We rent crop-spraying drones to growers by the day, so our machines are flown by strangers, landed hard and hosed down every evening. We want a battery-powered agricultural spraying hexacopter drone that our own crews can carry, fold and mend.

1. Volume is 500 a year. Aim for a works cost of 3,000 euros without batteries.
2. It carries 10 L (10 kg) of liquid and can hover for 12 minutes with the tank full.
3. It flies on two packs from our stock: 22.2 V, 22 Ah, 100 x 200 x 56 mm, 2.5 kg each, with a QS8 socket.
4. Full thrust is at least 1.6 times the full take-off weight.
5. With packs but no liquid it weighs 22 kg at most, for a two-person lift.
6. One person folds it without tools to fit 850 x 850 mm in our pickups, and 750 mm high. Spread out, it measures 2.3 m at most over the blade tips.
7. It sprays a swath of at least 3 m with the nozzles 1 m above the crop, and empties the tank within 8 minutes. It takes standard 110-degree flat-fan tips with a 15 mm flange. The spray line holds 3.5 bar.
8. The filler opening is at least 100 mm wide. The tank drains without being tipped.
9. It works outdoors in spray, dust and sun, and is washed with a hose.
10. The feet take a landing at three times the full weight. Everything under the tank clears the ground by 150 mm.
11. A broken blade is changed in the field with pocket tools. The tank comes off without opening the sealed electronics.
12. The maker is a light-metal and plastics shop. It does no composite lay-up, and its moulds can't unscrew a thread.

**Design reasoning**

**What the rotors must lift**

I budget 19 kg empty and 29 kg at take-off. Hover then asks 29 x 9.81 / 6 = 47 N of each rotor. I size a rotor for 90 N, so six give 540 N, or 1.9 times the weight.

The 2.3 m limit bounds the rotor size. With six rotors on a circle, neighbours stand as far apart as the circle's radius. At 702 mm, a 656 mm propeller leaves 46 mm between discs and measures 2 x (702 + 328) = 2,060 mm over the tips.

Six such discs cover 2.03 m². The ideal hover power is 284^1.5 / sqrt(2 x 1.225 x 2.03) = 2.15 kW. At about half that efficiency overall, I plan for 4.1 kW. Twelve minutes take 820 Wh of the packs' 977 Wh.

**Folding down, not round**

The hinge sits 275 mm from the hub axis and 427 mm from the rotor. If the arms swung a quarter turn in their own plane, a rotor would end sqrt(275² + 427²) = 508 mm from the hub axis. That is over a metre across before the motor is counted, so it misses 850 mm. Farther round, each arm runs into the next one's hinge. Folded down, the outermost screw heads lie 372 mm out, which gives about 745 mm.

Folding down needs height. The lower hinges stand at 546 mm, so a folded pod's nose hangs 71 mm above the floor, 38 mm above the skid tube. The legs stand 160 mm apart, and the 76 mm pods of the two side arms pass between them.

**A star of two triangles**

A single tube bolted to a flat hub puts the whole arm moment into one short clamp. I fork each arm root instead. Two tubes leave a Y-piece at 30 degrees to each side, and line up with those of the next arms but one into a triangle. Two triangles make the six-pointed star. They cross, so they lie on two levels, 39 mm apart, with a 3 mm hub plate between 30 mm tubes.

The tubes are bought carbon, 30 x 27 mm, with a section modulus of 912 mm³. At the sleeve's mouth, full thrust gives 90 N x 369 mm = 33 N m, or 36 MPa.

The plates are laser-cut 6061. The hub plate weighs about 0.74 kg, and carbon laminate would save some 0.3 kg. The shop can't lay it up, and the cost aim argues against buying it in.

**The fold carries thrust in compression**

The hinge pin lies 26 mm under the tube's axis. Thrust therefore presses the two butting faces together: 90 N x 0.427 m = 38 N m at full thrust. The latch on top only holds the arm's weight on the ground. A pin above the tube would leave the latch carrying the thrust.

A 30 N spring holds the hook down, and a finger starts to lift it with about 5 N. The hook's 4-degree wedge takes up play. Disc springs pinch the knuckle between friction washers for about 3 N m, which brakes a dropped arm.

Each machine has six of these joints, 3,000 a year. That pays for a die-cast sleeve. The Y-piece has three passages that meet inside. A sand core forms all three, so it is cast in a gravity die.

**Motor and blade**

A propeller takes about 1.4 N m in hover and 2.7 N m at full thrust. A bought 6215 stator and magnet set gives 2.0 N m lasting and 3.0 N m at peak. At 150 rpm/V, 44.4 V allows 6,660 rpm unloaded, against the 5,382 needed. The shaft runs in two 6900 bearings, 24 mm apart between centres, in a turned carrier.

The blades are moulded in glass-filled nylon, as the cost aim rules out carbon ones at 6,000 a year. At full speed a blade pulls an estimated 2.1 kN. A 14 mm bronze bush spreads that to 2,100 / (14 x 8) = 19 MPa. The blades swing on their bolts, so that they fold along the arm.

**Tank between the legs, packs on its deck**

Liquid and packs are over half the take-off mass, so both hang centrally under the hub. The tank is rotationally moulded HDPE of about 11 L. Its floor falls 10 degrees to a sump at the front, and the outlet screws out to drain it. The neck is moulded apart and welded in. The cap's thread is turned, for want of an unscrewing core.

The moulding scatters by about 1%. Its plates therefore have 7.5 mm holes for M4 screws, and the clamps slide on the legs before they are riveted.

At three times the weight, each foot takes 29 x 9.81 x 3 / 4 = 213 N. Its lever to the upper socket's mouth is 178 mm. That makes 38 N m, or 140 MPa in the 20 x 18 mm carbon leg if the feet slide freely.

**Spraying**

Three nozzles hang under the right, rear right and left motors, seen from the front. Tips of size 015 pass about 0.6 L/min each at 3 bar, so 10 L lasts 5.6 minutes. A bought 5 L/min diaphragm pump has ample reserve over their 1.8 L/min. The rods fold under their arms on friction joints, which also give to a knock.

**Keeping water from current**

Apart from those on the packs, every unsealed plug mates in the hub, behind its plates, wall, cover and foam gaskets. The leads run inside the fork tubes, past foam bungs, and bend over rubber lips at the fold. The controllers are potted, because the pods are vented and drain.

Hover draws 92 A through a 110 A anti-spark plug, and full thrust 240 A for seconds. Each drive has its own 60 A fuse on the power board, as full thrust takes 40 A through it. With the packs' fuses alone, a shorted controller's leads might burn first, or all six rotors stop. Twelve full cells give 50.4 V, and the fuse is made for 75 V. The pump's plug is coded apart from the 5 V sensor plugs. Spray hoses run outside the arms, where a leak is seen.

**Building and mending**

Saddles and forks go on the hub plate first, then the finished arms, the electronics, the undercarriage, the tank, the rods, the cover and the propellers. The upper motor bearing is backed by a hollow anvil while the shaft is pressed in. The lower bearing follows, so that no press force crosses the balls.

One 2.5 mm key fits every screw in a propeller clamp. Blades are matched in pairs, so a broken one is replaced together with its partner. The tank comes off with four bolts, three plugs (the loom's and the two on the packs) and the three hoses, which are freed at their unions and drawn back through the clips on the arms. A complete arm can be changed, but its leads end inside the hub, which must be opened. I accept that at the depot in exchange for having fewer plugs in the wet.

**Check against the brief**

1. Cost: not costed, and to be summed from quotes before release. Aluminium plates, moulded blades and bought tube serve it.
2. Payload of 10 kg: met by thrust. Twelve minutes: not shown, and to be tested. It uses 84% of the packs' nominal energy, or 87% at the 19.75 kg of point 5. If the packs don't give that, the machine must lose mass.
3. Packs: met. Two lie side by side on the deck.
4. Thrust: met by calculation, at 1.9 times the 29 kg budget. The rotor's 90 N is still to be measured.
5. Mass: met, at 19 kg by budget. My sum of estimates is nearer 19.75 kg, which still passes but eats into the hover time.
6. Folded size: met only with the blades strapped along the arms, at 745 x about 690 x 653 mm. Nothing else locks the rotors in that position, so six hook-and-loop straps of the packs' size, 20 x 600 mm, must come in the box; they aren't in the model yet. Each goes by hand round an arm tube and its two blades, close to the pod, before the arm is folded. The loop takes 111 mm over the blades, 78 and 69 mm down the sides and 47 mm under the tube, or 305 mm in all. The straps are to be orange, as they must come off before flight. Spread: met, at 2,060 mm. Folding without tools: met.
7. Swath: met on geometry, at 1.40 + 2 x tan 55° = 4.3 m. Evenness is doubtful and to be tested, since the right side has two nozzles and the rear left has none. Its pod has the lug for one; unless the test clears it, a fourth rod, hose and manifold outlet must be added. Emptying: met, at 5.6 minutes. Tips: met. Holding 3.5 bar: to be tested.
8. Filler: met, at 112 mm. Draining: met through the sump, but for a film on the level strip of floor beside it.
9. Wash-down: to be tested. The cover's long gasket is the doubtful place. The packs come off first, but their lead stays plugged into the hub, as its plug closes the hole in the hatch. Spray, dust and sun: not shown. The motors are open, so their plain 6900 bearings must become sealed ones (2RS). The packs' plugs need a hood, and the plastics UV-stable grades.
10. Landing: to be tested. The leg tube's stress is worked out for four feet landing together, but not set against a limit, and its fittings are not proven. Tube, sockets and the 3 mm belly plate must first be worked out for a landing on one skid. Clearance: met, at 175 mm under the outlet.
11. Blade change: met, with the one key and a drop of fresh thread lock. Tank removal: met, as the hub's own battery plug stays in.
12. The shop's limits: met, as the carbon tubes are bought and no mould has to unscrew.

Two more risks remain. The blade is estimated to be free of flutter to 6,800 rpm, but must be spun to prove it. The drives' fuses are chosen by current and voltage, but the packs' short-circuit current isn't known. The fuses must be shown to break it before release, or a shorted controller's leads may still burn, or all six rotors stop.

design.py (build123d, millimetres) builds the pieces and their assembly, and ends with product, the parts list, where each made piece names the folder of its shop programs. Its other words: bodies: what moves as one, the first standing still; joins: how the copies of a body hold; joints: a tree, each at 0 in the pose drawn; stops: copies that meet at the end of a range; springs: their two ends; cables: drawn only; order: each copy with the way it comes from, and how far; show: about six seconds of the product at work; carries: the load of its use; yearly: how many are made in a year; spec: the ratings, loads, sizes and flows of such a product; drives: what moves each axis; tools: tool points with their payload; balances: it walks, flies, swims or balances. Part 1 of 4:

FILE: design.py
"""Ten-litre spraying hexacopter: a star frame of two crossed triangles, six arms that fold down, and a tank slung between the legs."""

import functools
import math

from build123d import *


# ---------------------------------------------------------------- Layout
ARMS = 6
ROTOR_R = 702
FORK_R = 258  # hub axis to the middle of a Y-piece
FORK_ANGLE = 30
TUBE_D = 30  # roll-wrapped carbon tube 30 x 27
TUBE_WALL = 1.5
PLATE_T = 3
PLATE_Z = 590  # underside of the hub plate
TUBE_LIFT = 18  # tube axis to the hub plate
PROP_ANGLES = (91, -24, 18, 90, -39, 33)
SPRAY_ARMS = (0, 1, 3)  # right, rear right, left
HOSE_HANDS = (1, 1, -1)  # the side of each arm on which its hose hangs
DRAFT = 1.5
CLAMP_GAP = 0.3  # each half of a split clamp stands this far off the tube's axis
SOCKET_PLAY = 0.1  # on the diameter of a tube's socket; the pinch screw takes it up
SOCKET_CHAMFER = 0.6
RIVET_D = 3.2
RIVET_HOLE = 3.3
RIVET_EDGE = 6.5  # a socket's mouth to its rivet

# ---------------------------------------------------------------- Hub
HUB_HALF = 168  # half the width across flats
CABLE_HOLE_R = 88
CABLE_HOLE = (50, 24)
WALL_HALF = 106  # the wall round the power board
WALL_T = 2.5
WALL_CORNER = 10
WALL_DRAFT = 3
WALL_GATE = (10, 2, 0.5)  # a tab outside the upper rim, at which the gate is cut, clear of the gasket: width, height, how far it stands out
WALL_NOTCH = (-19, 16, 18)  # from, to, height
LEAD_LIFT = 3  # the leads lie this far off a fork tube's axis, toward its cap
LEAD_PITCH = 4.4
LEAD_TURN = 11  # they leave the saddle this far to each side of the cover's screw
SIGNAL_D = 3
HATCH_WINDOW = (140, 128, 30)
HATCH_LAP = 10
HATCH_SCREWS = [(sx * x, sy * y) for x, y in ((75, 27), (30, 69)) for sx in (1, -1) for sy in (1, -1)]
HATCH_SPACER_D = 5  # stops each screw where the seal is squeezed enough
BUNG = (28, 6, 7)  # in the inner end of each fork tube: diameter, thickness, depth
LOOM_AT = (26, 86)  # the socket for the tank's loom
LOOM_THREAD = (13, 1)
LOOM_PLUG_L = 36
LOOM_D = 7
ANTENNAS = [(-30, 84), (-30, -84)]
ANTENNA_THREAD = (6, 0.75)
STUD_L = 10  # of the loom's socket and the antennas
SPACER_R = 110
STANDOFF_AT = (45, 26)
BELLY_SIZE = (284, 206)
SADDLE_L = 140
CLAMP_HALF = 21.5
CLAMP_SCREW_Y = 18.3
CLAMP_WALL = 2.5
SADDLE_EAR = 6
SADDLE_FOOT = 5
CAP_L = 44
CAP_AT = 46  # middle of the saddle to the middle of a cap
CAP_PITCH = 28
CAP_EAR = 9.5
FORK_TUBE_L = 174
COLLAR_T = 8
COLLAR_R = 25
COLLAR_DROP = 4  # the arch's centre under the tube's axis
COLLAR_SCREW_Y = 19
BOND_GAP = 0.1  # on the diameter

# ---------------------------------------------------------------- Cover
COVER_T = 1.5  # drawn from 2 mm sheet
COVER_ROWS = ((157, 10, 0), (151, 34, 36), (127, 24, 48), (20, 12, 58))  # half across flats, corner radius, height
PETAL_AT = (55, 66)
PETAL_R = 36
PETAL_TOP = 57
DIMPLES = ((15, 53, 53.2), (62, 23, 52.2))  # one at each side of a leaf, by its lowest point
DIMPLE_R = 16
HOOD_Y = 58
HOOD_R = 25
HOOD_FACE = 157.6
HOOD_LEAN = 0.06
NOTCH_R = 19.5
NOTCH_DROP = 2.5
VENT_Y = 87
VENT_Z = 52.6
VENT_TILT = 4.6
VENT_D = 4
GASKET_T = 3  # closed-cell foam, for every flat seal; all foam is drawn unsqueezed
GASKET_W = 6.5  # its inner edge clears the corner blocks
GASKET_SQUEEZE = 1
SEAL_R = (18.5, 24)  # the horseshoe between a hood and its collar
SEAL_SQUEEZE = 0.28  # of its thickness
BLOCK_H = 12
BLOCK_BOSS = (4.1, 4.2, 3.9)  # radius at the plate, at the parting line and at the top
BLOCK_BORE = (2.02, 1.9)  # for the insert: radius at the plate and at the top
CORNER_SCREW_R = 172  # between the fork tubes and the gasket
CORNER_WING = (3.5, 9, 8)  # spreads from a corner block's boss to the cover: half width at the boss, half width at its end, length

# ---------------------------------------------------------------- Fork and fold
STEM_R = 18
STEM_L = 25  # middle of the Y-piece to the butting face
PASSAGE_R = 13
SOCKET_R = 17.5
SOCKET_L = 63
SOCKET_SEAT = 29
BAND_R = 18.5
BAND_L = 12
FORK_WINDOW = (46, 8)  # across the top of each socket, behind its band: middle, width
SLEEVE_WINDOW = (32, 10)
WINDOW_FLOOR = 11  # over the tube's axis
STOCK = 0.5  # left on die-cast faces that are machined
CORE_STOCK = 1.1  # and on those that a sand core forms
SLIT = 3
SLIT_L = 26
LUG_HALF = 7
LUG_L = 11
LUG_DROP = 27.5
PINCH_DROP = 22.5
HINGE_X = 17  # from the middle of the Y-piece
HINGE_DROP = 26
HINGE_D = 6
HINGE_PLAY = 0.03
CHEEK_HALF = 12
CHEEK_FACE = 11  # milled flat under the disc springs
CHEEK_R = 7.5
KNUCKLE_W = 10
KNUCKLE_R = 7.2
KNUCKLE_PLAY = 0.3  # on the side of the pin's barrel
KNUCKLE_HEEL = 10  # the pin to the far edge of the fold's stop
HINGE_WASHER = (14, 1.5)  # a friction washer on each side of the knuckle
HINGE_BARREL = (9, 6)  # the pin's head, which slides in one cheek and presses on the washer
HINGE_DISC = (12.5, 6.2, 0.7, 0.3)  # DIN 2093 A: outside, bore, thickness, free cone
HINGE_SHIM = (14, 1.2)
LINER = (28, 20, 5)  # rubber mouths for the leads at the fold: seat, bore, depth
BUSH_D = 8
FOLD = 90
SLEEVE_L = 50
SLEEVE_SEAT = 7
ARM_TUBE_L = 370
LATCH_X = 19  # from the middle of the Y-piece
LATCH_Z = 25
LATCH_PIN_D = 3
LATCH_PIN_L = 24
LATCH_PRESS = 0.02
LATCH_PLAY = 0.25
LATCH_OPEN = 20
LATCH_REACH = 22  # pivot to catch pin
CATCH_D = 4
LATCH_PAD = 19
LEVER_W = 14
LEVER_T = 1.2
LEVER_BEND = 1.8
LEVER_TOP = 9  # over the pivot
LEVER_HEEL = 15
LEVER_TAIL = 67
HOOK_WEDGE = 4  # degrees: it takes up the play, and locks itself
HOOK_SPAN = (-5.5, 4)  # its tip and its throat, from the catch pin
SPRING_X = 8.5
SPRING_WELL = (10.8, 22)  # diameter, top
SPRING_SEAT = 17
SPRING_D = 7.5
SPRING_WIRE = 1.1
SPRING_FREE = 20  # 30 N as fitted, which takes 5 N at the lever's tail
SPRING_COILS = 7

# ---------------------------------------------------------------- Pod and motor: heights from the tube's axis
MOTOR_R = 38
POD_WALL = 2.5
POD_CLAMP_L = 93  # rotor axis to the clamp's mouth
POD_SEAT = 42  # rotor axis to the tube's end
POD_LUG_H = 10
POD_FIN_T = 1.6
POD_LUG_X = (-87, -52)
POD_FIN_X = (-79, -74.2, -69.5, -64.8, -60, -43.5, -38.5)
POD_CLAMP_SCREWS = [(x, side * 20.5) for x in POD_LUG_X for side in (1, -1)]
POD_NOSE_SCREWS = [(39, side * 18.5) for side in (1, -1)]
POD_RIVET_X = -56
POD_DRAINS = [(-29.7, 0), (41, 0)]  # the low points in flight and folded
NOSE_R = 48
NOSE_HALF = 25
DECK_Z = 18
DECK_T = 3
BASE_DEPTH = 16.5
BASE_KNEE = 7
BASE_R = 31.5
BASE_NOSE = 10
FIN_DEPTH = 20
LAMP_HALF = 13
LAMP_H = 7
PHASE_R = 26.3  # under the winding's links
PHASE_PITCH = 22  # degrees
PHASE_D = 6
LEAD_D = 4  # 12 AWG
SPIGOT_D = 28
CARRIER_Z = (12, 25, 42)  # foot, stator seat, top
CARRIER_D = 41
CARRIER_BORE = 19.5
CARRIER_SCREW_R = 17.5
STATOR = (30, 42, 62, 15)  # bore, tooth root, diameter, stack: size 6215
SLOTS = 24
MAGNETS = 28
BEARING = (10, 22, 6)  # 6900
RACE_PRESS = 0.01
BELL_Z = (19, 43, 46, 50)  # skirt, ceiling, top, boss
BELL_BORE = 72
BELL_BOSS_D = 30
BELL_HUB = (16, 57)  # grips the shaft and centres the blade seat: diameter, top
BELL_VENTS = [(x, y) for x in (19.5, -19.5) for y in (5.5, -5.5)]  # under the blade seat; the turning bell draws air over the winding
BELL_VENT_D = 8
PRESS = 0.03
SHAFT_SEAT_D = 10.5  # in the bell, so that the bearing seats pass its hole freely
SHAFT_HEAD = (14, 2)
HUB_PLAY = 0.06
SHAFT_END = 9.4
CIRCLIP_GROOVE = (9.6, 1.1)  # DIN 471, 10 x 1

# ---------------------------------------------------------------- Propeller
PIVOT_R = 30
PIVOT_D = 6
PIVOT_SHANK = (15, 5.5)  # plain length and thread of a blade's bolt, which is tightened on its shoulder
BLADE_BUSH_D = 14  # spreads the blade's pull of 2.1 kN to 19 MPa on the nylon
ROOT_R = 12.5
ROOT_T = 8  # over the eye's two bosses
NECK_T = 5.5
WASHER_T = 0.5
BLADE_DISC = (12.5, 6.2, 0.35, 0.45)  # DIN 2093 C: outside, bore, thickness, free cone
SPRING_GAP = 1.15  # two such discs, half pressed, bear on each blade's bush with 130 N and set its friction
SEAT_T = 5
SEAT_HEEL = 3  # its ends reach down beside the bell's boss
SEAT_CHANNEL = 24.5  # half the length between them
SEAT_HALF = 12
SEAT_BLOCK = 17  # half the length of the middle block
SEAT_SCREWS = [(x, y) for x in (9, -9) for y in (7.5, -7.5)]
BLADE_ROWS = (  # from the pivot: station, leading edge, trailing edge, thickness, edge thickness, pitch angle
    (13, ROOT_R, -ROOT_R, NECK_T, NECK_T, 0), (20, 13.5, -16, 5.5, 4.2, 4), (28, 15, -22.5, 5.4, 2.4, 10), (36, 17, -29, 5.3, 1.4, 15), (46, 18, -34, 5.2, 1, 18.5),
    (58, 18, -36, 5.1, 1, 20), (73, 17.5, -36, 5, 1, 18.5), (93, 17, -34.5, 4.9, 1, 15.6), (120, 16, -31.5, 4.7, 1, 12.9),
    (155, 14.5, -27.5, 4.3, 1, 10.5), (195, 13, -23, 3.7, 1, 8.7), (235, 11.5, -18, 2.9, 1, 7.4), (270, 10, -13.5, 2.1, 1, 6.5), (298, 8, -9.5, 1.5, 1, 6),
)
AEROFOIL = ((0, 0), (0.04, 0.6), (0.14, 0.95), (0.3, 1), (0.5, 0.65), (0.75, 0.22), (1, 0))  # share of the chord, share of the swell over the edge's thickness

# ---------------------------------------------------------------- Undercarriage
LEG_D = 20  # roll-wrapped carbon tube 20 x 18
LEG_WALL = 1
LEG_Y = 80
SPLAY = 20
SKID_X = 316
SKID_L = 550
FOAM_D = 46
FOAM_L = 160
FOAM_END = 6
FOAM_BORE = 19.3  # stretched over the skid
LEG_L = 546
LEG_STOP = 12  # skid axis to the leg's end
LEG_SOCKET_L = 42
LEG_FLANGE = (38, 44, 5)
LEG_SCREWS = [(x, y) for x in (13, -13) for y in (17, -17)]
TANK_CLAMP_L = 26
TANK_FOOT_T = 7
TEE_SCREW = 15.5
TEE_BOSS_H = (7, 10)  # under the screw's head, and for its thread

# ---------------------------------------------------------------- Tank: heights from its ledge
LEDGE_Z = 350
TANK_WALL = 3
TANK_EDGE = 8
TANK_BLEND = 3
TANK_FRONT = -160
TANK_REAR = 150
TANK_HALF = 171
LEDGE_HALF = 182
LEDGE_T = 24
TANK_TOP = 40
TANK_FLOOR = -106
FLOOR_HALF = 88
FLOOR_RISE = 10  # degrees toward the rear, so that the tank drains when the aircraft flies nose up
FLOOR_SPAN = (-80, 120)  # where it rises
SUMP = (26, 14)  # half width of its floor, depth
SHOULDER = (116, 28, 33)  # a rib on each side of the deck's front: middle, width, height
TANK_BOLT_X = 163
TANK_SPACER = (8, 22)  # takes the bolt's pull
TANK_BOLTS = [(sx * TANK_BOLT_X, sy * LEG_Y) for sx in (1, -1) for sy in (1, -1)]
NOSE_Y = -190
TANK_NOSE_R = 72
NOSE_TOP = 36
NECK_FLANGE = (128, 3)
NECK_D = 124  # trapezoidal thread 124 x 6
NECK_PITCH = 6
NECK_ROOT = 120
NECK_TOP = 65
NECK_BORE = 112
THREAD_START = 46
THREAD_TURNS = 2
THREAD_CREST = 1.4
THREAD_PLAY = 1.2  # on the diameter, for the shrinkage of the tank
THREAD_LASH = 1  # along the axis
CAP_THREAD_L = 18
OUTLET_Y = -118
OUTLET_D = 20  # thread M20 x 1.5
OUTLET_BOSS = (38, 8, 28)  # flange, its thickness, spigot
OUTLET_RING = (23, 2.5)  # O-ring: bore, cord
OUTLET_TURN = 30  # its elbow looks to the right and a little back
CAP_R = 66.5
CAP_H = 30
CAP_WALL = 3
CAP_LOBES = 12
INSERT = (6.4, 8)  # over its knurls, length; heat-set, as the rotational mould holds no inserts
INSERT_POCKET = (6, 10)  # diameter, depth: the knurls melt 0.2 into its wall all round
WASHER_SEAT = (16.5, 2.3)  # in the deck, round each insert: diameter, depth
THIN_PLATE_T = 2
BATTERY = (100, 200, 56)
BATTERY_X = 53
BATTERY_PAD_T = 1.5
STRAP_Y = (0, 62)
STRAP_W = 20
STRAP_T = 2
STRAP_CHANNEL = (26, 4)  # across the tank's deck, under the battery plate
BATTERY_PLATE_SCREWS = [(118, -92), (-118, -92)]
BATTERY_STOPS = [(90, 110), (-90, 110)]  # posts on the plate's rear screws
BATTERY_STOP = (15, 10)
PUMP_PLATE_SCREWS = [(side * x, y) for x, y in ((62, -18), (42, 104)) for side in (1, -1)]  # along the floor
FLOAT_HOLE = 7.5  # for an M4 screw into the tank, whose sizes scatter by 1%
WIDE_WASHER = (15, 4.3, 2)  # on each side of such a hole; the inner one bears on the insert, so that the screw clamps metal only
GUIDE_Y = 180  # the eyes that lead the hoses and the loom up behind the tank
HOSE_X = (-78, -66, -54)
GUIDE_WALL = 1  # a grommet's

# ---------------------------------------------------------------- Spray gear
PUMP_AXIS = 28
PUMP_Y = -18  # the head's face; it and the other units are placed along the tank's floor
PUMP_SCREWS = [(x, y) for x in (30, -30) for y in (50, 105)]
METER_Y = 72
MANIFOLD_Y = 130
RADAR_Y = -50
JUNCTION_AT = (62, 66)
JUNCTION = (26, 50, 24)
UNIT_PLUG = (10, 18, 6)  # diameter, length, nose
PLUG_GROOVE = (1.5, 1.4)  # codes the pump's plug: width, depth
PORT_DROP = 14
ROD_D = 16
ROD_WALL = 1
ROD_SOCKET = (22, 56)  # diameter, length
ROD_SEAT = 24
ROD_PIVOT = 28.5  # under the arm's axis
ROD_FOLD = 85  # inward, until the rod lies under its arm
ROD_LUG = (5, 8)  # under the pod: thickness, radius
ROD_EAR = (4.5, 12)  # thickness, length from the pivot
ROD_BOLT = 5
ROD_DISC = (10, 5.2, 0.5, 0.25)  # DIN 2093 A: outside, bore, thickness, free cone
ROD_L = 191
ROD_SLOT = (7, 26, 89)  # width, length, middle from the rod's top
HOSE_D = 6
HOSE_IN = 10  # how far a hose goes into a fitting
HOSE_SLOPE = 33
HOSE_ASIDE = 19  # the union hangs free on its hose, which bows to this side as the rod folds; it is drawn staying with the arm
UNION_L = 38
CLIP_R = 444
CLIP_W = 8
CLIP_BORE = 29.2  # stretched over the arm
CLIP_DROP = 24

# ---------------------------------------------------------------- Electrics
BOARD_HALF = 56
BOARD_T = 1.6
BOARD_DROP = 8
DECK_LIFT = 10
SOCKET_AT = 38  # the back of each drive socket
SOCKET_PIN_R = 40.6
XT60_PINS = (7.2, 2.7)  # pitch, hole
XT30_PINS = (5, 1.8)
MAIN_PINS = (16, 7.6)
XT60 = (16, 8, 18, 14)  # width, height, socket length, plug length
XT30 = (10, 5, 9, 8)
MAIN = (34, 15, 18, 30)  # QS8, with 8 mm bullets; its moulding is a plain keyed block
JST = (12, 6, 9, 4)
PHASE = (22, 10, 12, 12)  # the motor's sealed plug
CORNER_SOCKET_Y = 53
DRIVE_FUSE = (12, 8, 5)  # along the radius, across it, height
DRIVE_FUSE_R = 27.5  # between the battery socket and each drive socket

SIDE_R = FORK_R * math.sin(math.radians(FORK_ANGLE))
PLATE_TOP = PLATE_Z + PLATE_T
BELLY_TOP = PLATE_Z - 2 * TUBE_LIFT
BELLY_Z = BELLY_TOP - PLATE_T
SKID_Z = FOAM_D / 2
COVER_Z = PLATE_TOP + GASKET_T - GASKET_SQUEEZE
COVER_AXIS = PLATE_TOP + TUBE_LIFT - COVER_Z  # the upper tubes, over the cover's rim
COLLAR_X = HUB_HALF - COLLAR_T / 2
COLLAR_Y = (FORK_R - COLLAR_X) * math.tan(math.radians(FORK_ANGLE))
BLADE_Z = BELL_Z[3] + SEAT_T + SPRING_GAP + WASHER_T + ROOT_T / 2
STRAP_Z = BLADE_Z + ROOT_T / 2 + WASHER_T
PIVOT_SINK = BELL_Z[3] + SEAT_T + PIVOT_SHANK[0] - STRAP_Z - PLATE_T
SPRING_L = LATCH_Z + LEVER_TOP - LEVER_T - SPRING_SEAT
CAP_RIM = NECK_TOP + GASKET_T - GASKET_SQUEEZE + CAP_WALL - CAP_H
SLOPE = math.tan(math.radians(DRAFT))
UP = (Align.CENTER, Align.CENTER, Align.MIN)
DOWN = (Align.CENTER, Align.CENTER, Align.MAX)
CLEAR = {3: 3.4, 4: 4.5, 5: 5.5}
PITCH = {3: 0.5, 4: 0.7, 5: 0.8, 6: 1}


def polar(r, angle):
    return r * math.cos(math.radians(angle)), r * math.sin(math.radians(angle))


def leg_x(z):
    return SKID_X - (z - SKID_Z) * math.tan(math.radians(SPLAY))


# ================================================================ Features that many pieces share
def plain_hole(at, along, d, depth, **more):
    return dict(at=tuple(at), along=tuple(along), d=d, depth=depth, **more)


def tapped_hole(at, along, size, length, blind=False):
    return plain_hole(at, along, size - PITCH[size], length + (3 if blind else 4) * PITCH[size], tap=size, tap_depth=length + (0 if blind else 2 * PITCH[size]))


def pinch_holes(at, along, half):
    """A countersunk M3 screw across a slit lug: clear in the near half, tapped in the far one."""
    return [plain_hole(at, along, CLEAR[3], half - 0.5, countersink=7), dict(tapped_hole(at, along, 3, 2 * half), thread_from=half + 2)]


def rivet_hole(at, along, wall):
    return plain_hole(at, along, RIVET_HOLE, wall + 0.5)


def cutter(hole):
    """The room of one hole, with its point, thread and countersink."""
    r, depth = hole.get("ream", hole["d"]) / 2, hole["depth"]
    mouth = [(r, -1)]
    if "tap" in hole:
        mouth = [(hole["tap"] / 2, -1), (hole["tap"] / 2, hole["tap_depth"]), (r, hole["tap_depth"])]
    if "countersink" in hole:
        mouth = [(hole["countersink"] / 2 + 1, -1), (r, hole["countersink"] / 2 - r)]
    return Plane(hole["at"], z_dir=hole["along"]) * turned([(0, -1), *mouth, (r, depth), (0, depth + r / math.tan(math.radians(59)))])


def drill(holes):
    """Cuts the holes into the part in hand."""
    if holes:
        add([cutter(hole) for hole in holes], mode=Mode.SUBTRACT)


def drafted(plane, width, length, height, radius=0.0, draft=DRAFT):
    """A block that stands on the plane and tapers away from it."""
    with BuildPart() as block:
        with BuildSketch(plane):
            RectangleRounded(width, length, radius) if radius else Rectangle(width, length)
        extrude(amount=height, taper=draft)
    return block.part


def turned(points, axis=Axis.Z):
    """A body of revolution through (radius, station) points, about Z or X."""
    with BuildPart() as body:
        with BuildSketch(Plane.XZ):
            Polygon(*(points if axis == Axis.Z else [(s, r) for r, s in points]), align=None)
        revolve(axis=axis)
    return body.part


def socket_bore(seat, mouth):
    """The machined room for an arm or fork tube along +x, with its lead-in."""
    r = (TUBE_D + SOCKET_PLAY) / 2
    return turned([(0, seat), (r, seat), (r, mouth - SOCKET_CHAMFER), (r + SOCKET_CHAMFER + 1, mouth + 1), (0, mouth + 1)], Axis.X)


def level(x, y, z, down=False):
    return Plane((x, y, z), x_dir=(1, 0, 0), z_dir=(0, 0, -1 if down else 1))


def plate_of(outline, thickness, holes=()):
    with BuildPart() as plate:
        extrude(outline, amount=thickness)
        drill(holes)
    return plate.part


# ================================================================ Hub
def spun(points, turns):
    return [tuple(Vector(*p).rotate(Axis.Z, 60 * k))[:2] for k in turns for p in points]


SPACERS = [polar(SPACER_R, 30 + 60 * k) for k in range(ARMS)]
STANDOFFS = [(sx * STANDOFF_AT[0], sy * STANDOFF_AT[1]) for sx in (1, -1) for sy in (1, -1)]
SADDLE_SCREWS = [(sx * (CAP_AT - CAP_PITCH / 2), sy * CLAMP_SCREW_Y) for sx in (1, -1) for sy in (1, -1)]
CAP_SCREWS = [(sx * CAP_PITCH / 2, sy * CLAMP_SCREW_Y) for sx in (1, -1) for sy in (1, -1)]
COLLAR_SCREWS = spun([(COLLAR_X, side * COLLAR_Y + s * COLLAR_SCREW_Y) for side in (1, -1) for s in (1, -1)], (1, 3, 5))
COVER_SCREWS = spun([(SIDE_R, 0)], (1, 3, 5))
CORNERS = [30 + 60 * k for k in range(ARMS)]
CORNER_SCREWS = [polar(CORNER_SCREW_R, angle) for angle in CORNERS]
BELLY_SCREWS = [(sx * (leg_x(BELLY_Z) + x), sy * LEG_Y + y) for sx in (1, -1) for sy in (1, -1) for x, y in LEG_SCREWS]


def hub_plate_outline():
    with BuildSketch() as outline:
        RegularPolygon(HUB_HALF, 6, major_radius=False, rotation=30)
        fillet(outline.vertices(), 2)
        with PolarLocations(CABLE_HOLE_R, ARMS):
            SlotOverall(*CABLE_HOLE, rotation=90, mode=Mode.SUBTRACT)
        with Locations(*spun([(SIDE_R + y, x) for x, y in SADDLE_SCREWS], range(ARMS)), *COLLAR_SCREWS, *COVER_SCREWS, *CORNER_SCREWS, *STANDOFFS):
            Circle(CLEAR[3] / 2, mode=Mode.SUBTRACT)
        with Locations(*SPACERS):
            Circle(CLEAR[4] / 2, mode=Mode.SUBTRACT)
    return outline.sketch


def make_hub_plate():
    return plate_of(hub_plate_outline(), PLATE_T)


BELLY_HOLES = [plain_hole((x, y, PLATE_T), (0, 0, -1), CLEAR[3], PLATE_T + 1, countersink=6.8) for x, y in BELLY_SCREWS]
BELLY_HOLES += [tapped_hole((x, y, 0), (0, 0, 1), 3, PLATE_T) for x, y in HATCH_SCREWS]


def belly_plate_outline():
    with BuildSketch() as outline:
        RectangleRounded(*BELLY_SIZE, 10)
        RectangleRounded(80, 2 * SPACER_R + 28, 10)
        with Locations((BELLY_SIZE[0] / 2, 0), (-BELLY_SIZE[0] / 2, 0)):  # lets a driver reach the cover's screws
            RectangleRounded(50, 84, 12, mode=Mode.SUBTRACT)
        with Locations(*COVER_SCREWS):
            Circle(14, mode=Mode.SUBTRACT)
        fillet([v for v in outline.vertices() if abs(abs(v.Y) - BELLY_SIZE[1] / 2) < 0.01 and abs(v.X) < 90], 3)
        fillet([v for v in outline.vertices() if abs(abs(v.X) - BELLY_SIZE[0] / 2) < 0.01 and abs(v.Y) < 50], 3)
        RectangleRounded(*HATCH_WINDOW, mode=Mode.SUBTRACT)  # the power board comes out through it
        with Locations(*SPACERS):
            Circle(CLEAR[4] / 2, mode=Mode.SUBTRACT)
        for spots, (d, _) in (([LOOM_AT], LOOM_THREAD), (ANTENNAS, ANTENNA_THREAD)):
            with Locations(*spots):
                Circle(d / 2 + 0.15, mode=Mode.SUBTRACT)
    return outline.sketch


def make_belly_plate():
    return plate_of(belly_plate_outline(), PLATE_T, BELLY_HOLES)


def hexagon(half, corner):
    with BuildSketch() as outline:
        RegularPolygon(half, 6, major_radius=False, rotation=30)
        fillet(outline.vertices(), corner)
    return outline.sketch


WALL_H = 2 * TUBE_LIFT - GASKET_T + GASKET_SQUEEZE
WALL_LEAN = WALL_H * math.tan(math.radians(WALL_DRAFT))
WALL_GASKET_W = 5.6
WALL_INSIDE = Plane((WALL_HALF - WALL_T - WALL_LEAN, 0, 0), x_dir=(0, 1, 0), z_dir=(WALL_H, 0, -WALL_LEAN))
LEAD_AT = TUBE_LIFT - LEAD_LIFT - GASKET_T + GASKET_SQUEEZE  # over the wall's rim


def hub_wall_body(inset):
    with BuildPart() as body:
        for z, lean in ((0, WALL_LEAN), (WALL_H, 0)):
            with BuildSketch(Plane.XY.offset(z)):
                add(hexagon(WALL_HALF - inset - lean, WALL_CORNER - inset - lean))
        loft(ruled=True)
    return body.part


def make_hub_wall():
    """Keeps spray off the power board; the lower arms' leads come in through three notches."""
    start, end, height = WALL_NOTCH
    with BuildPart() as wall:
        add(hub_wall_body(0))
        with Locations((WALL_HALF, 0, WALL_H)):
            Box(2 * WALL_GATE[2], *WALL_GATE[:2], align=DOWN)
        add(hub_wall_body(WALL_T), mode=Mode.SUBTRACT)
        add([Rot(0, 0, 60 * k) * drafted(level(WALL_HALF, (start + end) / 2, 0), 20, end - start, height, draft=WALL_DRAFT) for k in (1, 3, 5)], mode=Mode.SUBTRACT)
    return wall.part


def make_wall_gasket():
    return plate_of(hexagon(WALL_HALF, WALL_CORNER) - hexagon(WALL_HALF - WALL_GASKET_W, WALL_CORNER - WALL_GASKET_W), GASKET_T)


LEAD_SEAL = (WALL_NOTCH[0] - 5, WALL_NOTCH[1] + 5, GASKET_SQUEEZE / 2, WALL_NOTCH[2] + 5)  # left, right, foot, top


def make_lead_seal():
    left, right, foot, top = LEAD_SEAL
    with BuildSketch() as outline:
        Polygon((left, foot), (right, foot), (right, top), (left, top), align=None)
        with Locations((-LEAD_TURN, LEAD_AT)):  # a knife slit from the foot lets the leads in
            SlotCenterToCenter(LEAD_PITCH, LEAD_D, mode=Mode.SUBTRACT)
        with Locations((LEAD_TURN, LEAD_AT)):
            Circle(SIGNAL_D / 2, mode=Mode.SUBTRACT)
    return plate_of(outline.sketch, GASKET_T)


def bung(power):
    """Shuts a fork tube round its leads and keeps them off its cut end; a knife slit lets them in."""
    with BuildSketch() as outline:
        Circle(BUNG[0] / 2)
        with Locations((0, LEAD_LIFT)):
            SlotCenterToCenter(LEAD_PITCH, LEAD_D, mode=Mode.SUBTRACT) if power else Circle(SIGNAL_D / 2, mode=Mode.SUBTRACT)
    return plate_of(outline.sketch, BUNG[1])


def make_power_bung():
    return bung(True)


def make_signal_bung():
    return bung(False)


HATCH = (HATCH_WINDOW[0] + 2 * HATCH_LAP, HATCH_WINDOW[1] + 2 * HATCH_LAP, HATCH_WINDOW[2] + HATCH_LAP)
HATCH_GAP = GASKET_T - GASKET_SQUEEZE
PLUG_LIP = 1  # the foam stands this much over the plug


def hatch_outline():
    with BuildSketch() as outline:
        RectangleRounded(*HATCH)
        RectangleRounded(MAIN[0] + 3, MAIN[1] + 3, 2, mode=Mode.SUBTRACT)
        with Locations(*HATCH_SCREWS):
            Circle(CLEAR[3] / 2, mode=Mode.SUBTRACT)
    return outline.sketch


def make_hatch():
    return plate_of(hatch_outline(), THIN_PLATE_T)


def make_hatch_seal():
    """Covers the whole hatch: it seals the rim, and round the battery plug."""
    with BuildSketch() as outline:
        RectangleRounded(*HATCH)
        Rectangle(MAIN[0] - 2 * PLUG_LIP, MAIN[1] - 2 * PLUG_LIP, mode=Mode.SUBTRACT)
        with Locations(*HATCH_SCREWS):
            Circle(HATCH_SPACER_D / 2, mode=Mode.SUBTRACT)
    return plate_of(outline.sketch, GASKET_T)


def make_edge_strip():
    """Guards the leads in a slot of the hub plate."""
    length, width = CABLE_HOLE
    with BuildPart() as strip:
        with BuildSketch(Plane.XY.offset(-1)):
            SlotOverall(length + 3, width + 3, rotation=90)
            SlotOverall(length - 2, width - 2, rotation=90, mode=Mode.SUBTRACT)
        extrude(amount=PLATE_T + 2)
        with BuildSketch():
            Rectangle(2 * length, 2 * length)
            SlotOverall(length, width, rotation=90, mode=Mode.SUBTRACT)
        extrude(amount=PLATE_T, mode=Mode.SUBTRACT)
    return strip.part


def saddle_section():
    waist = TUBE_LIFT - CLAMP_GAP - SADDLE_EAR - SADDLE_FOOT
    with BuildSketch() as section:
        with Locations((0, -CLAMP_GAP)):
            Rectangle(2 * CLAMP_HALF, TUBE_LIFT - CLAMP_GAP, align=(Align.CENTER, Align.MAX))
        with Locations((0, -CLAMP_GAP - SADDLE_EAR - waist / 2)):
            Rectangle(2 * CLAMP_HALF, waist, mode=Mode.SUBTRACT)
        with BuildSketch() as web:
            Circle(TUBE_D / 2 + CLAMP_WALL)
            with Locations((0, -CLAMP_GAP)):
                Rectangle(2 * CLAMP_HALF, TUBE_LIFT, align=(Align.CENTER, Align.MAX), mode=Mode.INTERSECT)
        Circle(TUBE_D / 2, mode=Mode.SUBTRACT)
        fillet([v for v in section.vertices() if abs(v.X) > CLAMP_HALF - 0.01], 0.5)
        fillet([v for v in section.vertices() if abs(v.Y + TUBE_LIFT - SADDLE_FOOT) < 0.01 and abs(v.X) < 15], 1.2)
    return section.sketch


SADDLE_HOLES = [
    *[tapped_hole((x + side * CAP_AT, y, -CLAMP_GAP), (0, 0, -1), 3, SADDLE_EAR) for side in (1, -1) for x, y in CAP_SCREWS],
    *[tapped_hole((x, y, -TUBE_LIFT), (0, 0, 1), 3, SADDLE_FOOT) for x, y in SADDLE_SCREWS],
    plain_hole((0, 0, -TUBE_LIFT), (0, 0, 1), 7, 5),
]


def make_root_saddle():
    """Joins the fork tubes of two neighbouring arms into one side of a triangle."""
    with BuildPart() as saddle:
        extrude(Plane.YZ * saddle_section(), amount=SADDLE_L / 2, both=True)
        drill(SADDLE_HOLES)
    return saddle.part


def cap_section():
    with BuildSketch() as section:
        Circle(TUBE_D / 2 + CLAMP_WALL)
        Rectangle(2 * CLAMP_HALF, 2 * (CLAMP_GAP + CAP_EAR))
        Rectangle(10, 2 * TUBE_LIFT)  # the crown, on which the belly plate bears
        with Locations((0, CLAMP_GAP)):
            Rectangle(4 * CLAMP_HALF, 2 * TUBE_D, align=(Align.CENTER, Align.MAX), mode=Mode.SUBTRACT)
        Circle(TUBE_D / 2, mode=Mode.SUBTRACT)
        fillet([v for v in section.vertices() if abs(v.X) > CLAMP_HALF - 0.01], 0.5)
    return section.sketch


CAP_HOLES = [plain_hole((x, y, CLAMP_GAP), (0, 0, 1), CLEAR[3], CAP_EAR + 1) for x, y in CAP_SCREWS]


def make_root_cap():
    with BuildPart() as cap:
        extrude(Plane.YZ * cap_section(), amount=CAP_L / 2, both=True)
        drill(CAP_HOLES)
    return cap.part


COLLAR_HOLES = [tapped_hole((0, side * COLLAR_SCREW_Y, -TUBE_LIFT), (0, 0, 1), 3, 6, blind=True) for side in (1, -1)]


def collar_outline():
    with BuildSketch() as outline:
        with BuildLine():
            foot = Polyline((-COLLAR_R, -COLLAR_DROP), (-COLLAR_R, -TUBE_LIFT), (COLLAR_R, -TUBE_LIFT), (COLLAR_R, -COLLAR_DROP))
            ThreePointArc(foot @ 1, (0, COLLAR_R - COLLAR_DROP), foot @ 0)
        make_face()
    return outline.sketch


def collar(hand):
    """The bright arch through which an upper fork tube leaves the cover, askew."""
    with BuildPart() as arch:
        extrude(Plane.YZ * collar_outline(), amount=COLLAR_T / 2, both=True)
        with Locations(Plane((0, 0, 0), z_dir=(*polar(1, -hand * FORK_ANGLE), 0))):
            Cylinder((TUBE_D + BOND_GAP) / 2, 2 * TUBE_D, mode=Mode.SUBTRACT)
        drill(COLLAR_HOLES)
    return arch.part


def make_left_collar():
    return collar(1)


def make_right_collar():
    return collar(-1)


# ================================================================ Cover
def inset_rows(inset):
    """The cover's rows, moved square to its skin."""
    line = [Vector(half, z) for half, _, z in COVER_ROWS] + [Vector(0, COVER_ROWS[-1][2])]
    normals = [(b - a).normalized().rotate(Axis.Z, 90) for a, b in zip(line, line[1:])]
    rows = [(COVER_ROWS[0][0] + inset / normals[0].X, COVER_ROWS[0][1] - inset, 0)]
    for (half, corner, z), a, b in zip(COVER_ROWS[1:], normals, normals[1:]):
        shift = (a + b) * (inset / (1 + a.dot(b)))
        rows.append((half + shift.X, corner + shift.X, z + shift.Y))
    return rows


def petal(inset):
    """A leaf that rises out of the dome, its stalk toward the middle."""
    reach, foot = math.hypot(*PETAL_AT), 10
    with BuildPart() as leaf:
        for drop in (foot, 0):
            grow = 0.7 * drop - 0.5 * inset
            with BuildSketch(Plane.XY.offset(PETAL_TOP - inset - drop)):
                with BuildLine():
                    r = PETAL_R - 2 + grow
                    Spline((reach + r + 2, 0), (reach + 2, r), (reach - 26, r - 8), (reach - 50 - grow, 0), (reach - 26, 8 - r), (reach + 2, -r), periodic=True)
                make_face()
        loft(ruled=True)
    return leaf.part


def hood(inset):
    """The swelling behind a collar, along +x."""
    r, centre = HOOD_R - inset, COVER_AXIS - COLLAR_DROP
    with BuildPart() as arch:
        with BuildSketch(Plane.YZ.offset(COVER_ROWS[2][0])):
            with BuildLine():
                foot = Polyline((*polar(r, 176),), (-r - 1, -centre), (r + 1, -centre), (*polar(r, 4),))
                ThreePointArc(foot @ 1, (0, r), foot @ 0)
            make_face()
        extrude(amount=40)
        split(bisect_by=Plane((HOOD_FACE - inset, 0, -centre), z_dir=(1, 0, HOOD_LEAN)), keep=Keep.BOTTOM)
        fillet(arch.faces().sort_by(Axis.X)[-1].edges().sort_by(Axis.Z)[1:], 2.5 - inset)
    return Pos(0, 0, centre) * arch.part


@functools.cache
def cover_body(inset):
    with BuildPart() as body:
        for half, corner, z in inset_rows(inset):
            with BuildSketch(Plane.XY.offset(z)) as row:
                RegularPolygon(half, 6, major_radius=False, rotation=30)
                fillet(row.vertices(), corner)
        loft(ruled=True)
        leaf, swelling = petal(inset), hood(inset)
        add([Rot(0, 0, math.degrees(math.atan2(sy * PETAL_AT[1], sx * PETAL_AT[0]))) * leaf for sx in (1, -1) for sy in (1, -1)])
        with Locations(*[(sx * x, sy * y, z + DIMPLE_R) for x, y, z in DIMPLES for sx in (1, -1) for sy in (1, -1)]):
            Sphere(DIMPLE_R + inset, mode=Mode.SUBTRACT)
        add([Rot(0, 0, 60 * k) * Pos(0, side * HOOD_Y, 0) * swelling for k in (1, 3, 5) for side in (1, -1)])
    return body.part


VENT = Plane((0, VENT_Y, VENT_Z), x_dir=(1, 0, 0), z_dir=(0, *polar(1, 90 - VENT_TILT)))
COVER_HOLES = [plain_hole(VENT.origin, -VENT.z_dir, VENT_D, 3)]


def make_cover():
    with BuildPart() as cover:
        add(cover_body(0))
        add(cover_body(COVER_T), mode=Mode.SUBTRACT)
        for k in (1, 3, 5):
            with BuildSketch(Plane.YZ.rotated((0, 0, 60 * k)).offset(COVER_ROWS[0][0] - 13)):
                with Locations((HOOD_Y, COVER_AXIS - NOTCH_DROP - NOTCH_R), (-HOOD_Y, COVER_AXIS - NOTCH_DROP - NOTCH_R)):
                    SlotCenterToCenter(2 * NOTCH_R, 2 * NOTCH_R, rotation=90)
        extrude(amount=20, mode=Mode.SUBTRACT)
        drill(COVER_HOLES)
    return cover.part


GASKET_HALF, GASKET_CORNER = HUB_HALF - COLLAR_T, COVER_ROWS[0][1] + 2


def make_cover_gasket():
    return plate_of(hexagon(GASKET_HALF, GASKET_CORNER) - hexagon(GASKET_HALF - GASKET_W, GASKET_CORNER - GASKET_W), GASKET_T)


SEAL_BACK = Plane((0, 0, 0), x_dir=(0, 1, 0), z_dir=(1, 0, HOOD_LEAN))


def make_collar_seal():
    """A foam horseshoe on a hood's face, thicker upward so that it wedges against the collar."""
    (inner, outer), centre, gap = SEAL_R, COVER_AXIS - COLLAR_DROP, HUB_HALF - COLLAR_T - HOOD_FACE
    swell = SEAL_SQUEEZE / (1 - SEAL_SQUEEZE)
    with BuildPart() as seal:
        with BuildSketch(Plane.YZ):
            for r, z, mode in ((outer, centre, Mode.ADD), (inner, centre + 1, Mode.SUBTRACT)):
                with Locations((0, z - r)):
                    SlotCenterToCenter(2 * r, 2 * r, rotation=90, mode=mode)
        extrude(amount=10, both=True)
        split(bisect_by=Plane.XY)
        split(bisect_by=SEAL_BACK)
        split(bisect_by=Plane((gap * (1 + swell), 0, 0), z_dir=(1, 0, -HOOD_LEAN * swell)), keep=Keep.BOTTOM)
    return seal.part


BLOCK_LIFT = 3.5  # its foot clears the gasket


def make_cover_block():
    """Bonded inside the cover; holds a threaded insert."""
    (rim, _, _), (shoulder, _, height) = inset_rows(COVER_T)[:2]
    wall = lambda z: rim - SIDE_R - (rim - shoulder) * (z + PLATE_TOP - COVER_Z) / height
    with BuildPart() as block:
        with BuildSketch(Plane.XZ):
            Polygon((wall(BLOCK_LIFT) - 3.8, BLOCK_LIFT), (wall(BLOCK_LIFT), BLOCK_LIFT), (wall(BLOCK_H + 2), BLOCK_H + 2), (wall(BLOCK_H + 2) - 1.8, BLOCK_H + 2), align=None)
        extrude(amount=16, both=True)
        add(drafted(level(20, 0, BLOCK_LIFT), 30, 30, 20), mode=Mode.INTERSECT)
        add(drafted(level(12, 0, BLOCK_LIFT), 24, 12, 2))
        add(drafted(level(12, 0, BLOCK_LIFT), 22, 2.2, BLOCK_H - BLOCK_LIFT - 1))
        add(turned([(0, 0), *zip(BLOCK_BOSS, (0, BLOCK_LIFT, BLOCK_H)), (0, BLOCK_H)]))
        Cone(*BLOCK_BORE, BLOCK_H, align=UP, mode=Mode.SUBTRACT)
    return block.part


def make_corner_block():
    """Bonded into a corner of the cover, whose long sides it draws down on the gasket; holds a threaded insert."""
    inside = Pos(-CORNER_SCREW_R, 0, COVER_Z - PLATE_TOP) * Rot(0, 0, -CORNERS[0]) * cover_body(COVER_T)
    (foot, waist, top), (root, spread, reach) = BLOCK_BOSS, CORNER_WING
    with BuildPart() as block:
        with BuildSketch(Plane.XY.offset(BLOCK_LIFT)):
            Polygon((0, -root), (reach, -spread), (reach, spread), (0, root), align=None)
        extrude(amount=BLOCK_H - BLOCK_LIFT, taper=DRAFT)
        with Locations((0, 0, BLOCK_LIFT)):
            Cone(waist, top, BLOCK_H - BLOCK_LIFT, align=UP)
        add(inside, mode=Mode.INTERSECT)
        Cone(foot, waist, BLOCK_LIFT, align=UP)
        Cone(*BLOCK_BORE, BLOCK_H, align=UP, mode=Mode.SUBTRACT)
    return block.part

# ================================================================ Fork and fold
FORKS = [Rot(0, 0, 180 - side * FORK_ANGLE) for side in (1, -1)]  # +x runs out along each fork tube
HINGE_SLOT = (-KNUCKLE_W / 2 - HINGE_WASHER[1] - KNUCKLE_PLAY, KNUCKLE_W / 2 + HINGE_WASHER[1])  # its two flanks
LUG_X = SOCKET_L - 0.5 - LUG_L / 2
LUG_FACE = LUG_HALF - (PINCH_DROP - 12) * SLOPE


def socket_core(seat, mouth, passage, stock, taper):
    """The room that a core leaves in a tube socket along +x, with stock on the seat and bore."""
    r = TUBE_D / 2 - stock
    return turned([(0, 0), (passage - 0.5, 0), (passage, seat + stock), (r - taper, seat + stock), (r, mouth), (0, mouth)], Axis.X)


def socket_window(middle, width):
    """The cast notch across the top of a socket along +x, in which the tube shows."""
    lean, top = 0.5, BAND_R + 1
    with BuildPart() as notch:
        with BuildSketch(Plane.XZ) as section:
            with Locations((middle, 0)):
                Polygon((lean - width / 2, WINDOW_FLOOR), (width / 2 - lean, WINDOW_FLOOR), (width / 2, top), (-width / 2, top), align=None)
            fillet(section.vertices().group_by(Axis.Y)[0], 2)
        extrude(amount=BAND_R, both=True, taper=-DRAFT)
    return notch.part


def fork_core():
    return socket_core(SOCKET_SEAT, SOCKET_L, PASSAGE_R - 0.5, CORE_STOCK, 0)


def stem_core():
    with BuildPart() as core:
        with BuildSketch(Plane.XZ):
            with BuildLine():
                dome = CenterArc((0, 0), PASSAGE_R, 91, 89)
                Polyline(dome @ 0, (STEM_L + CORE_STOCK, PASSAGE_R + 0.45), (STEM_L + CORE_STOCK, 0), dome @ 1)
            make_face()
        revolve(axis=Axis.X)
    return core.part


@functools.cache
def y_piece_body():
    with BuildPart() as body:
        with BuildSketch(Plane.XZ):
            with BuildLine():
                dome = CenterArc((0, 0), STEM_R, 90, 90)
                Polyline(dome @ 0, (STEM_L + CORE_STOCK, STEM_R), (STEM_L + CORE_STOCK, 0), dome @ 1)
            make_face()
        revolve(axis=Axis.X)
        band = SOCKET_L - BAND_L
        for side, fork in zip((1, -1), FORKS):
            socket = fork * turned([(0, 0), (SOCKET_R, 0), (SOCKET_R, band - 1), (BAND_R, band), (BAND_R, SOCKET_L), (0, SOCKET_L)], Axis.X)
            add(socket.split(Plane.ZX, Keep.TOP if side > 0 else Keep.BOTTOM))
            add(fork * drafted(level(LUG_X, 0, -12, down=True), LUG_L, 2 * LUG_HALF, LUG_DROP - 12, 1.5))
        add(drafted(level(13.8, 0, 10), 21.6, 22, LATCH_PAD - 10, 1.5))  # the latch's pad
        for side in (1, -1):  # and its ears
            add(drafted(level(15.6, side * 9.6, 10), 18, 4.8, LATCH_Z - 3, 1.5))
        with Locations((SPRING_X, 0, SPRING_SEAT)):  # a boss for the spring's well
            Cone(SPRING_WELL[0] / 2, SPRING_WELL[0] / 2 - 0.25, SPRING_WELL[1] - SPRING_SEAT, align=UP)
        with BuildPart():  # the hinge's cheeks
            with BuildSketch(Plane.XZ):
                with BuildLine():
                    round_end = CenterArc((HINGE_X, -HINGE_DROP), CHEEK_R, 200, 158.5)
                    Polyline(round_end @ 1, (HINGE_X + CHEEK_R + 0.4, -10), (HINGE_X - 15, -10), round_end @ 0)
                make_face()
            extrude(amount=2 * CHEEK_HALF, both=True)
            add(drafted(level(HINGE_X, 0, -10, down=True), 60, 2 * CHEEK_HALF, 30), mode=Mode.INTERSECT)
            add(drafted(level(HINGE_X, 0, -40), 60, 2 * HINGE_SLOT[1] - 1.2, 40 - HINGE_DROP + CHEEK_R - CORE_STOCK), mode=Mode.SUBTRACT)
    return body.part


@functools.cache
def y_piece_casting():
    with BuildPart() as casting:
        add(y_piece_body())
        add(stem_core(), mode=Mode.SUBTRACT)
        for fork in FORKS:
            add(fork * fork_core(), mode=Mode.SUBTRACT)
            add(fork * socket_window(*FORK_WINDOW), mode=Mode.SUBTRACT)
            add(fork * drafted(level(SOCKET_L, 0, -LUG_DROP), 2 * SLIT_L, SLIT + 0.5, LUG_DROP - 12, 1.2, draft=2), mode=Mode.SUBTRACT)
    return casting.part


Y_PINCH = [(fork * Pos(LUG_X, -side * LUG_FACE, -PINCH_DROP)).position for side, fork in zip((1, -1), FORKS)]
Y_PINCH_WAY = [Vector(0, side, 0).rotate(Axis.Z, 180 - side * FORK_ANGLE) for side in (1, -1)]
Y_PINCH_HOLES = [pinch_holes(at, way, LUG_FACE) for at, way in zip(Y_PINCH, Y_PINCH_WAY)]
Y_RIVETS = [rivet_hole((fork * Pos(SOCKET_L - RIVET_EDGE, 0, BAND_R)).position, (0, 0, -1), BAND_R - TUBE_D / 2) for fork in FORKS]
Y_HOLES = [
    *[hole for pair in Y_PINCH_HOLES for hole in pair],
    *Y_RIVETS,
    plain_hole((HINGE_X, -CHEEK_HALF, -HINGE_DROP), (0, 1, 0), HINGE_D - 0.2, 2 * CHEEK_HALF + 2, ream=HINGE_D),
    plain_hole((HINGE_X, -CHEEK_HALF, -HINGE_DROP), (0, 1, 0), HINGE_BARREL[0] - 0.2, CHEEK_HALF - 4, ream=HINGE_BARREL[0], countersink=HINGE_BARREL[0] + 1.8),
    plain_hole((LATCH_X, 12, LATCH_Z), (0, -1, 0), LATCH_PIN_D - 0.2, 26, ream=LATCH_PIN_D - LATCH_PRESS),
    plain_hole((SPRING_X, 0, SPRING_WELL[1]), (0, 0, -1), SPRING_D + 0.5, SPRING_WELL[1] - SPRING_SEAT - 0.15),  # the spring seats on the drill's cone
]


def make_y_piece():
    with BuildPart() as y_piece:
        add(y_piece_casting())
        split(bisect_by=Plane.YZ.offset(STEM_L), keep=Keep.BOTTOM)
        with Locations(Pos(STEM_L, 0, 0) * Rot(0, 90, 0)):
            Cylinder(LINER[0] / 2, LINER[2], align=DOWN, mode=Mode.SUBTRACT)
        for near, far in (HINGE_SLOT, (CHEEK_FACE, CHEEK_FACE + 4)):
            with Locations((HINGE_X, (near + far) / 2, CHEEK_R - HINGE_DROP)):
                Box(40, far - near, 20, align=DOWN, mode=Mode.SUBTRACT)
        add([fork * socket_bore(SOCKET_SEAT, SOCKET_L) for fork in FORKS], mode=Mode.SUBTRACT)
        drill(Y_HOLES)
    return y_piece.part


PIN_X = HINGE_X - STEM_L  # the hinge, from the butting face
CATCH_X = LATCH_X + LATCH_REACH - STEM_L
SLEEVE_LUG_X = SLEEVE_L - 1 - LUG_L / 2


def sleeve_core():
    """The socket, the passage behind it, and the slit."""
    with BuildPart() as core:
        add(socket_core(SLEEVE_SEAT, SLEEVE_L, PASSAGE_R, STOCK - 0.2, 1.1))
        add(turned([(0, -STOCK), (PASSAGE_R - 0.55, -STOCK), (PASSAGE_R - 0.5, 0), (0, 0)], Axis.X))
        with BuildSketch(Plane.XY.offset(-10)) as slit:
            Polygon((SLEEVE_L, SLIT / 2 + 0.3), (SLEEVE_L - SLIT_L, SLIT / 2 - 0.3), (SLEEVE_L - SLIT_L, 0.3 - SLIT / 2), (SLEEVE_L, -SLIT / 2 - 0.3), align=None)
            fillet(slit.vertices().group_by(Axis.X)[0], 1)
        extrude(amount=LUG_DROP - 9, dir=(0, 0, -1))
    return core.part


@functools.cache
def sleeve_casting():
    band, heel = SLEEVE_L - BAND_L, PIN_X - CHEEK_R
    with BuildPart() as casting:
        add(turned([(0, -STOCK), (STEM_R, -STOCK), (STEM_R, band - 12), (SOCKET_R, band - 10), (SOCKET_R, band - 1), (BAND_R, band), (BAND_R, SLEEVE_L), (0, SLEEVE_L)], Axis.X))
        with BuildSketch(Plane.XZ) as knuckle:
            with BuildLine():
                nose = CenterArc((PIN_X, -HINGE_DROP), KNUCKLE_R, 90, 90)
                Polyline(nose @ 1, (heel, -HINGE_DROP - 3), (heel, -HINGE_DROP - KNUCKLE_HEEL), (-2, -HINGE_DROP - KNUCKLE_HEEL), (22, -16), (0.5, -16), (0.5, KNUCKLE_R - HINGE_DROP), nose @ 0)
            make_face()
        extrude(amount=KNUCKLE_W / 2, both=True, taper=DRAFT)
        for face in (Plane.XZ.offset(KNUCKLE_W / 2), Plane.XZ.offset(-KNUCKLE_W / 2)):  # the gusset is cored to a web
            with BuildSketch(face):
                with Locations((5, -24)):
                    SlotCenterToCenter(9.5, 5, rotation=35)
            extrude(amount=math.copysign(3, face.origin.Y), taper=6, mode=Mode.SUBTRACT)
        for side in (1, -1):  # the hole for the bush is cored
            with Locations(Plane((PIN_X, 0, -HINGE_DROP), z_dir=(0, side, 0))):
                Cone(BUSH_D / 2 - 0.7, BUSH_D / 2 - 0.5, KNUCKLE_W / 2, align=UP, mode=Mode.SUBTRACT)
        with BuildSketch(Plane.XZ):  # the catch pin's lug
            Polygon((1, 16), (CATCH_X + 9, 16), (CATCH_X + 4.5, LATCH_Z + 2), (CATCH_X + 2, LATCH_Z + 4.5), (CATCH_X - 3, LATCH_Z + 4.5), align=None)
        extrude(amount=3.5, both=True, taper=DRAFT)
        with BuildSketch(Plane.XZ):
            with Locations((SLEEVE_LUG_X, -12)):
                RectangleRounded(LUG_L, LUG_DROP - 12, 2, align=(Align.CENTER, Align.MAX))
        extrude(amount=LUG_HALF, both=True, taper=DRAFT)
        add(sleeve_core(), mode=Mode.SUBTRACT)
        add(socket_window(*SLEEVE_WINDOW), mode=Mode.SUBTRACT)
    return casting.part


SLEEVE_RIVETS = [rivet_hole((SLEEVE_L - RIVET_EDGE, side * BAND_R, 0), (0, -side, 0), BAND_R - TUBE_D / 2) for side in (1, -1)]
SLEEVE_HOLES = [
    *pinch_holes((SLEEVE_LUG_X, -LUG_HALF, -PINCH_DROP), (0, 1, 0), LUG_HALF),
    *SLEEVE_RIVETS,
    plain_hole((PIN_X, KNUCKLE_W / 2, -HINGE_DROP), (0, -1, 0), BUSH_D - 0.2, KNUCKLE_W + 2, ream=BUSH_D, countersink=BUSH_D + 0.8),
    plain_hole((CATCH_X, 3.5, LATCH_Z), (0, -1, 0), CATCH_D - 0.2, 9, ream=CATCH_D),
]


def make_fold_sleeve():
    with BuildPart() as sleeve:
        add(sleeve_casting())
        with Locations(Rot(0, 90, 0)):
            Cylinder(STEM_R + 0.4, 2, align=DOWN, mode=Mode.SUBTRACT)  # the butting face
            Cylinder(LINER[0] / 2, LINER[2], align=UP, mode=Mode.SUBTRACT)
        add(socket_bore(SLEEVE_SEAT, SLEEVE_L), mode=Mode.SUBTRACT)
        drill(SLEEVE_HOLES)
    return sleeve.part


def make_fold_liner():
    """A round rubber lip, over which the leads bend when the arm is folded; z = 0 is its seat."""
    seat, bore, depth = LINER
    with BuildPart() as liner:
        add(tube(seat, bore, depth - 0.3))
        fillet([edge for edge in liner.edges().filter_by(GeomType.CIRCLE) if edge.radius < seat / 2 - 1], 2.2)
    return liner.part


HINGE_PIN_L = 29  # from the barrel's shoulder
HINGE_THREAD_L = 10
HINGE_KEY = (4, 3)  # hexagon socket: across flats, depth
HINGE_KEY_HOLE = plain_hole((0, 0, -HINGE_BARREL[1]), (0, 0, 1), HINGE_KEY[0], HINGE_KEY[1] + 0.5)


def make_hinge_pin():
    """Its nut and disc springs draw knuckle and washers against one cheek with 1.3 kN: 3 N m of friction brakes a falling arm, and keeps it folded."""
    r, barrel, back, c = (HINGE_D - HINGE_PLAY) / 2, (HINGE_BARREL[0] - HINGE_PLAY) / 2, -HINGE_BARREL[1], 0.6
    major, plain = HINGE_D / 2, HINGE_PIN_L - HINGE_THREAD_L
    with BuildPart() as pin:
        add(turned([(0, back), (barrel, back), (barrel, 0), (r, 0), (r, plain), (major, plain), (major, HINGE_PIN_L - c), (major - c, HINGE_PIN_L), (0, HINGE_PIN_L)]))
        drill([HINGE_KEY_HOLE])
        with BuildSketch(Plane.XY.offset(back)):
            RegularPolygon(HINGE_KEY[0] / 2, 6, major_radius=False)
        extrude(amount=HINGE_KEY[1], mode=Mode.SUBTRACT)
    return pin.part


def lever_cheek():
    """One side of the latch, about its pivot: a heel that stops it on the pad, a hook, and a ramp that the catch pin lifts."""
    hook, low, (tip, throat) = LATCH_REACH + CATCH_D / 2 + 0.02, -4.5, HOOK_SPAN
    wedge = [(math.sqrt((hook - z * math.tan(math.radians(HOOK_WEDGE))) ** 2 - z**2), z) for z in (tip, 0, throat)]
    heel = Vector(-LEVER_HEEL, 0)
    heel.Y = (LATCH_PAD - LATCH_Z - heel.X * math.sin(math.radians(LATCH_OPEN))) / math.cos(math.radians(LATCH_OPEN))
    with BuildSketch() as cheek:
        with BuildLine():
            face = ThreePointArc(*wedge)
            Polyline(face @ 0, (hook + 3, tip), (hook + 16, 1), (LEVER_TAIL - 2, 2), (LEVER_TAIL, 4), (LEVER_TAIL, LEVER_TOP), (-LEVER_HEEL, LEVER_TOP), heel, (-3.2, low),
                     (LATCH_REACH - 4, low), (LATCH_REACH - 3, throat), face @ 1)
        make_face()
        Circle((LATCH_PIN_D + LATCH_PLAY) / 2, mode=Mode.SUBTRACT)
    return cheek.sketch


def make_latch_lever():
    with BuildPart() as lever:
        with BuildSketch(Plane.YZ):
            with Locations((0, LEVER_TOP)):
                RectangleRounded(LEVER_W, 40, LEVER_BEND + LEVER_T, align=(Align.CENTER, Align.MAX))
            with Locations((0, LEVER_TOP - LEVER_T)):
                RectangleRounded(LEVER_W - 2 * LEVER_T, 30, LEVER_BEND, align=(Align.CENTER, Align.MAX), mode=Mode.SUBTRACT)
        extrude(amount=LEVER_TAIL, both=True)
        extrude(Plane.XZ * lever_cheek(), amount=LEVER_W, both=True, mode=Mode.INTERSECT)
    return lever.part


def tube(outer, inner, length):
    return turned([(inner / 2, 0), (outer / 2, 0), (outer / 2, length), (inner / 2, length)])


def make_latch_spring():
    return tube(SPRING_D, SPRING_D - 2 * SPRING_WIRE, SPRING_L)


# ================================================================ Pod
def pod_room(drum, nose):
    """The hollow of one half of the pod."""
    depth = drum[-1][1]
    with BuildPart() as room:
        add(turned([(0, 0), (NOSE_R - POD_WALL, 0), (NOSE_R - POD_WALL - 0.5, nose), (0, nose)]))
        add(drafted(level(NOSE_R, 0, 0), NOSE_R, 2 * (NOSE_HALF - POD_WALL), nose, draft=2), mode=Mode.INTERSECT)
        add(turned([(0, 0), (MOTOR_R - POD_WALL + 0.3, 0), *drum, (0, depth)]))
        with Locations(*POD_NOSE_SCREWS):
            Cone(4.6, 5.2, depth, align=UP, mode=Mode.SUBTRACT)
        add(turned([(0, -POD_CLAMP_L - 2), (TUBE_D / 2, -POD_CLAMP_L - 2), (TUBE_D / 2, -POD_SEAT), (PASSAGE_R - 0.5, 0.3 - POD_SEAT), (PASSAGE_R - 0.5, -25), (0, -25)], Axis.X))
    return room.part


def pod_gap():
    """The halves stand apart along the tube, so that their screws can grip it."""
    return drafted(level(-100 - POD_SEAT + 3, 0, 0), 200, 200, CLAMP_GAP, draft=10)
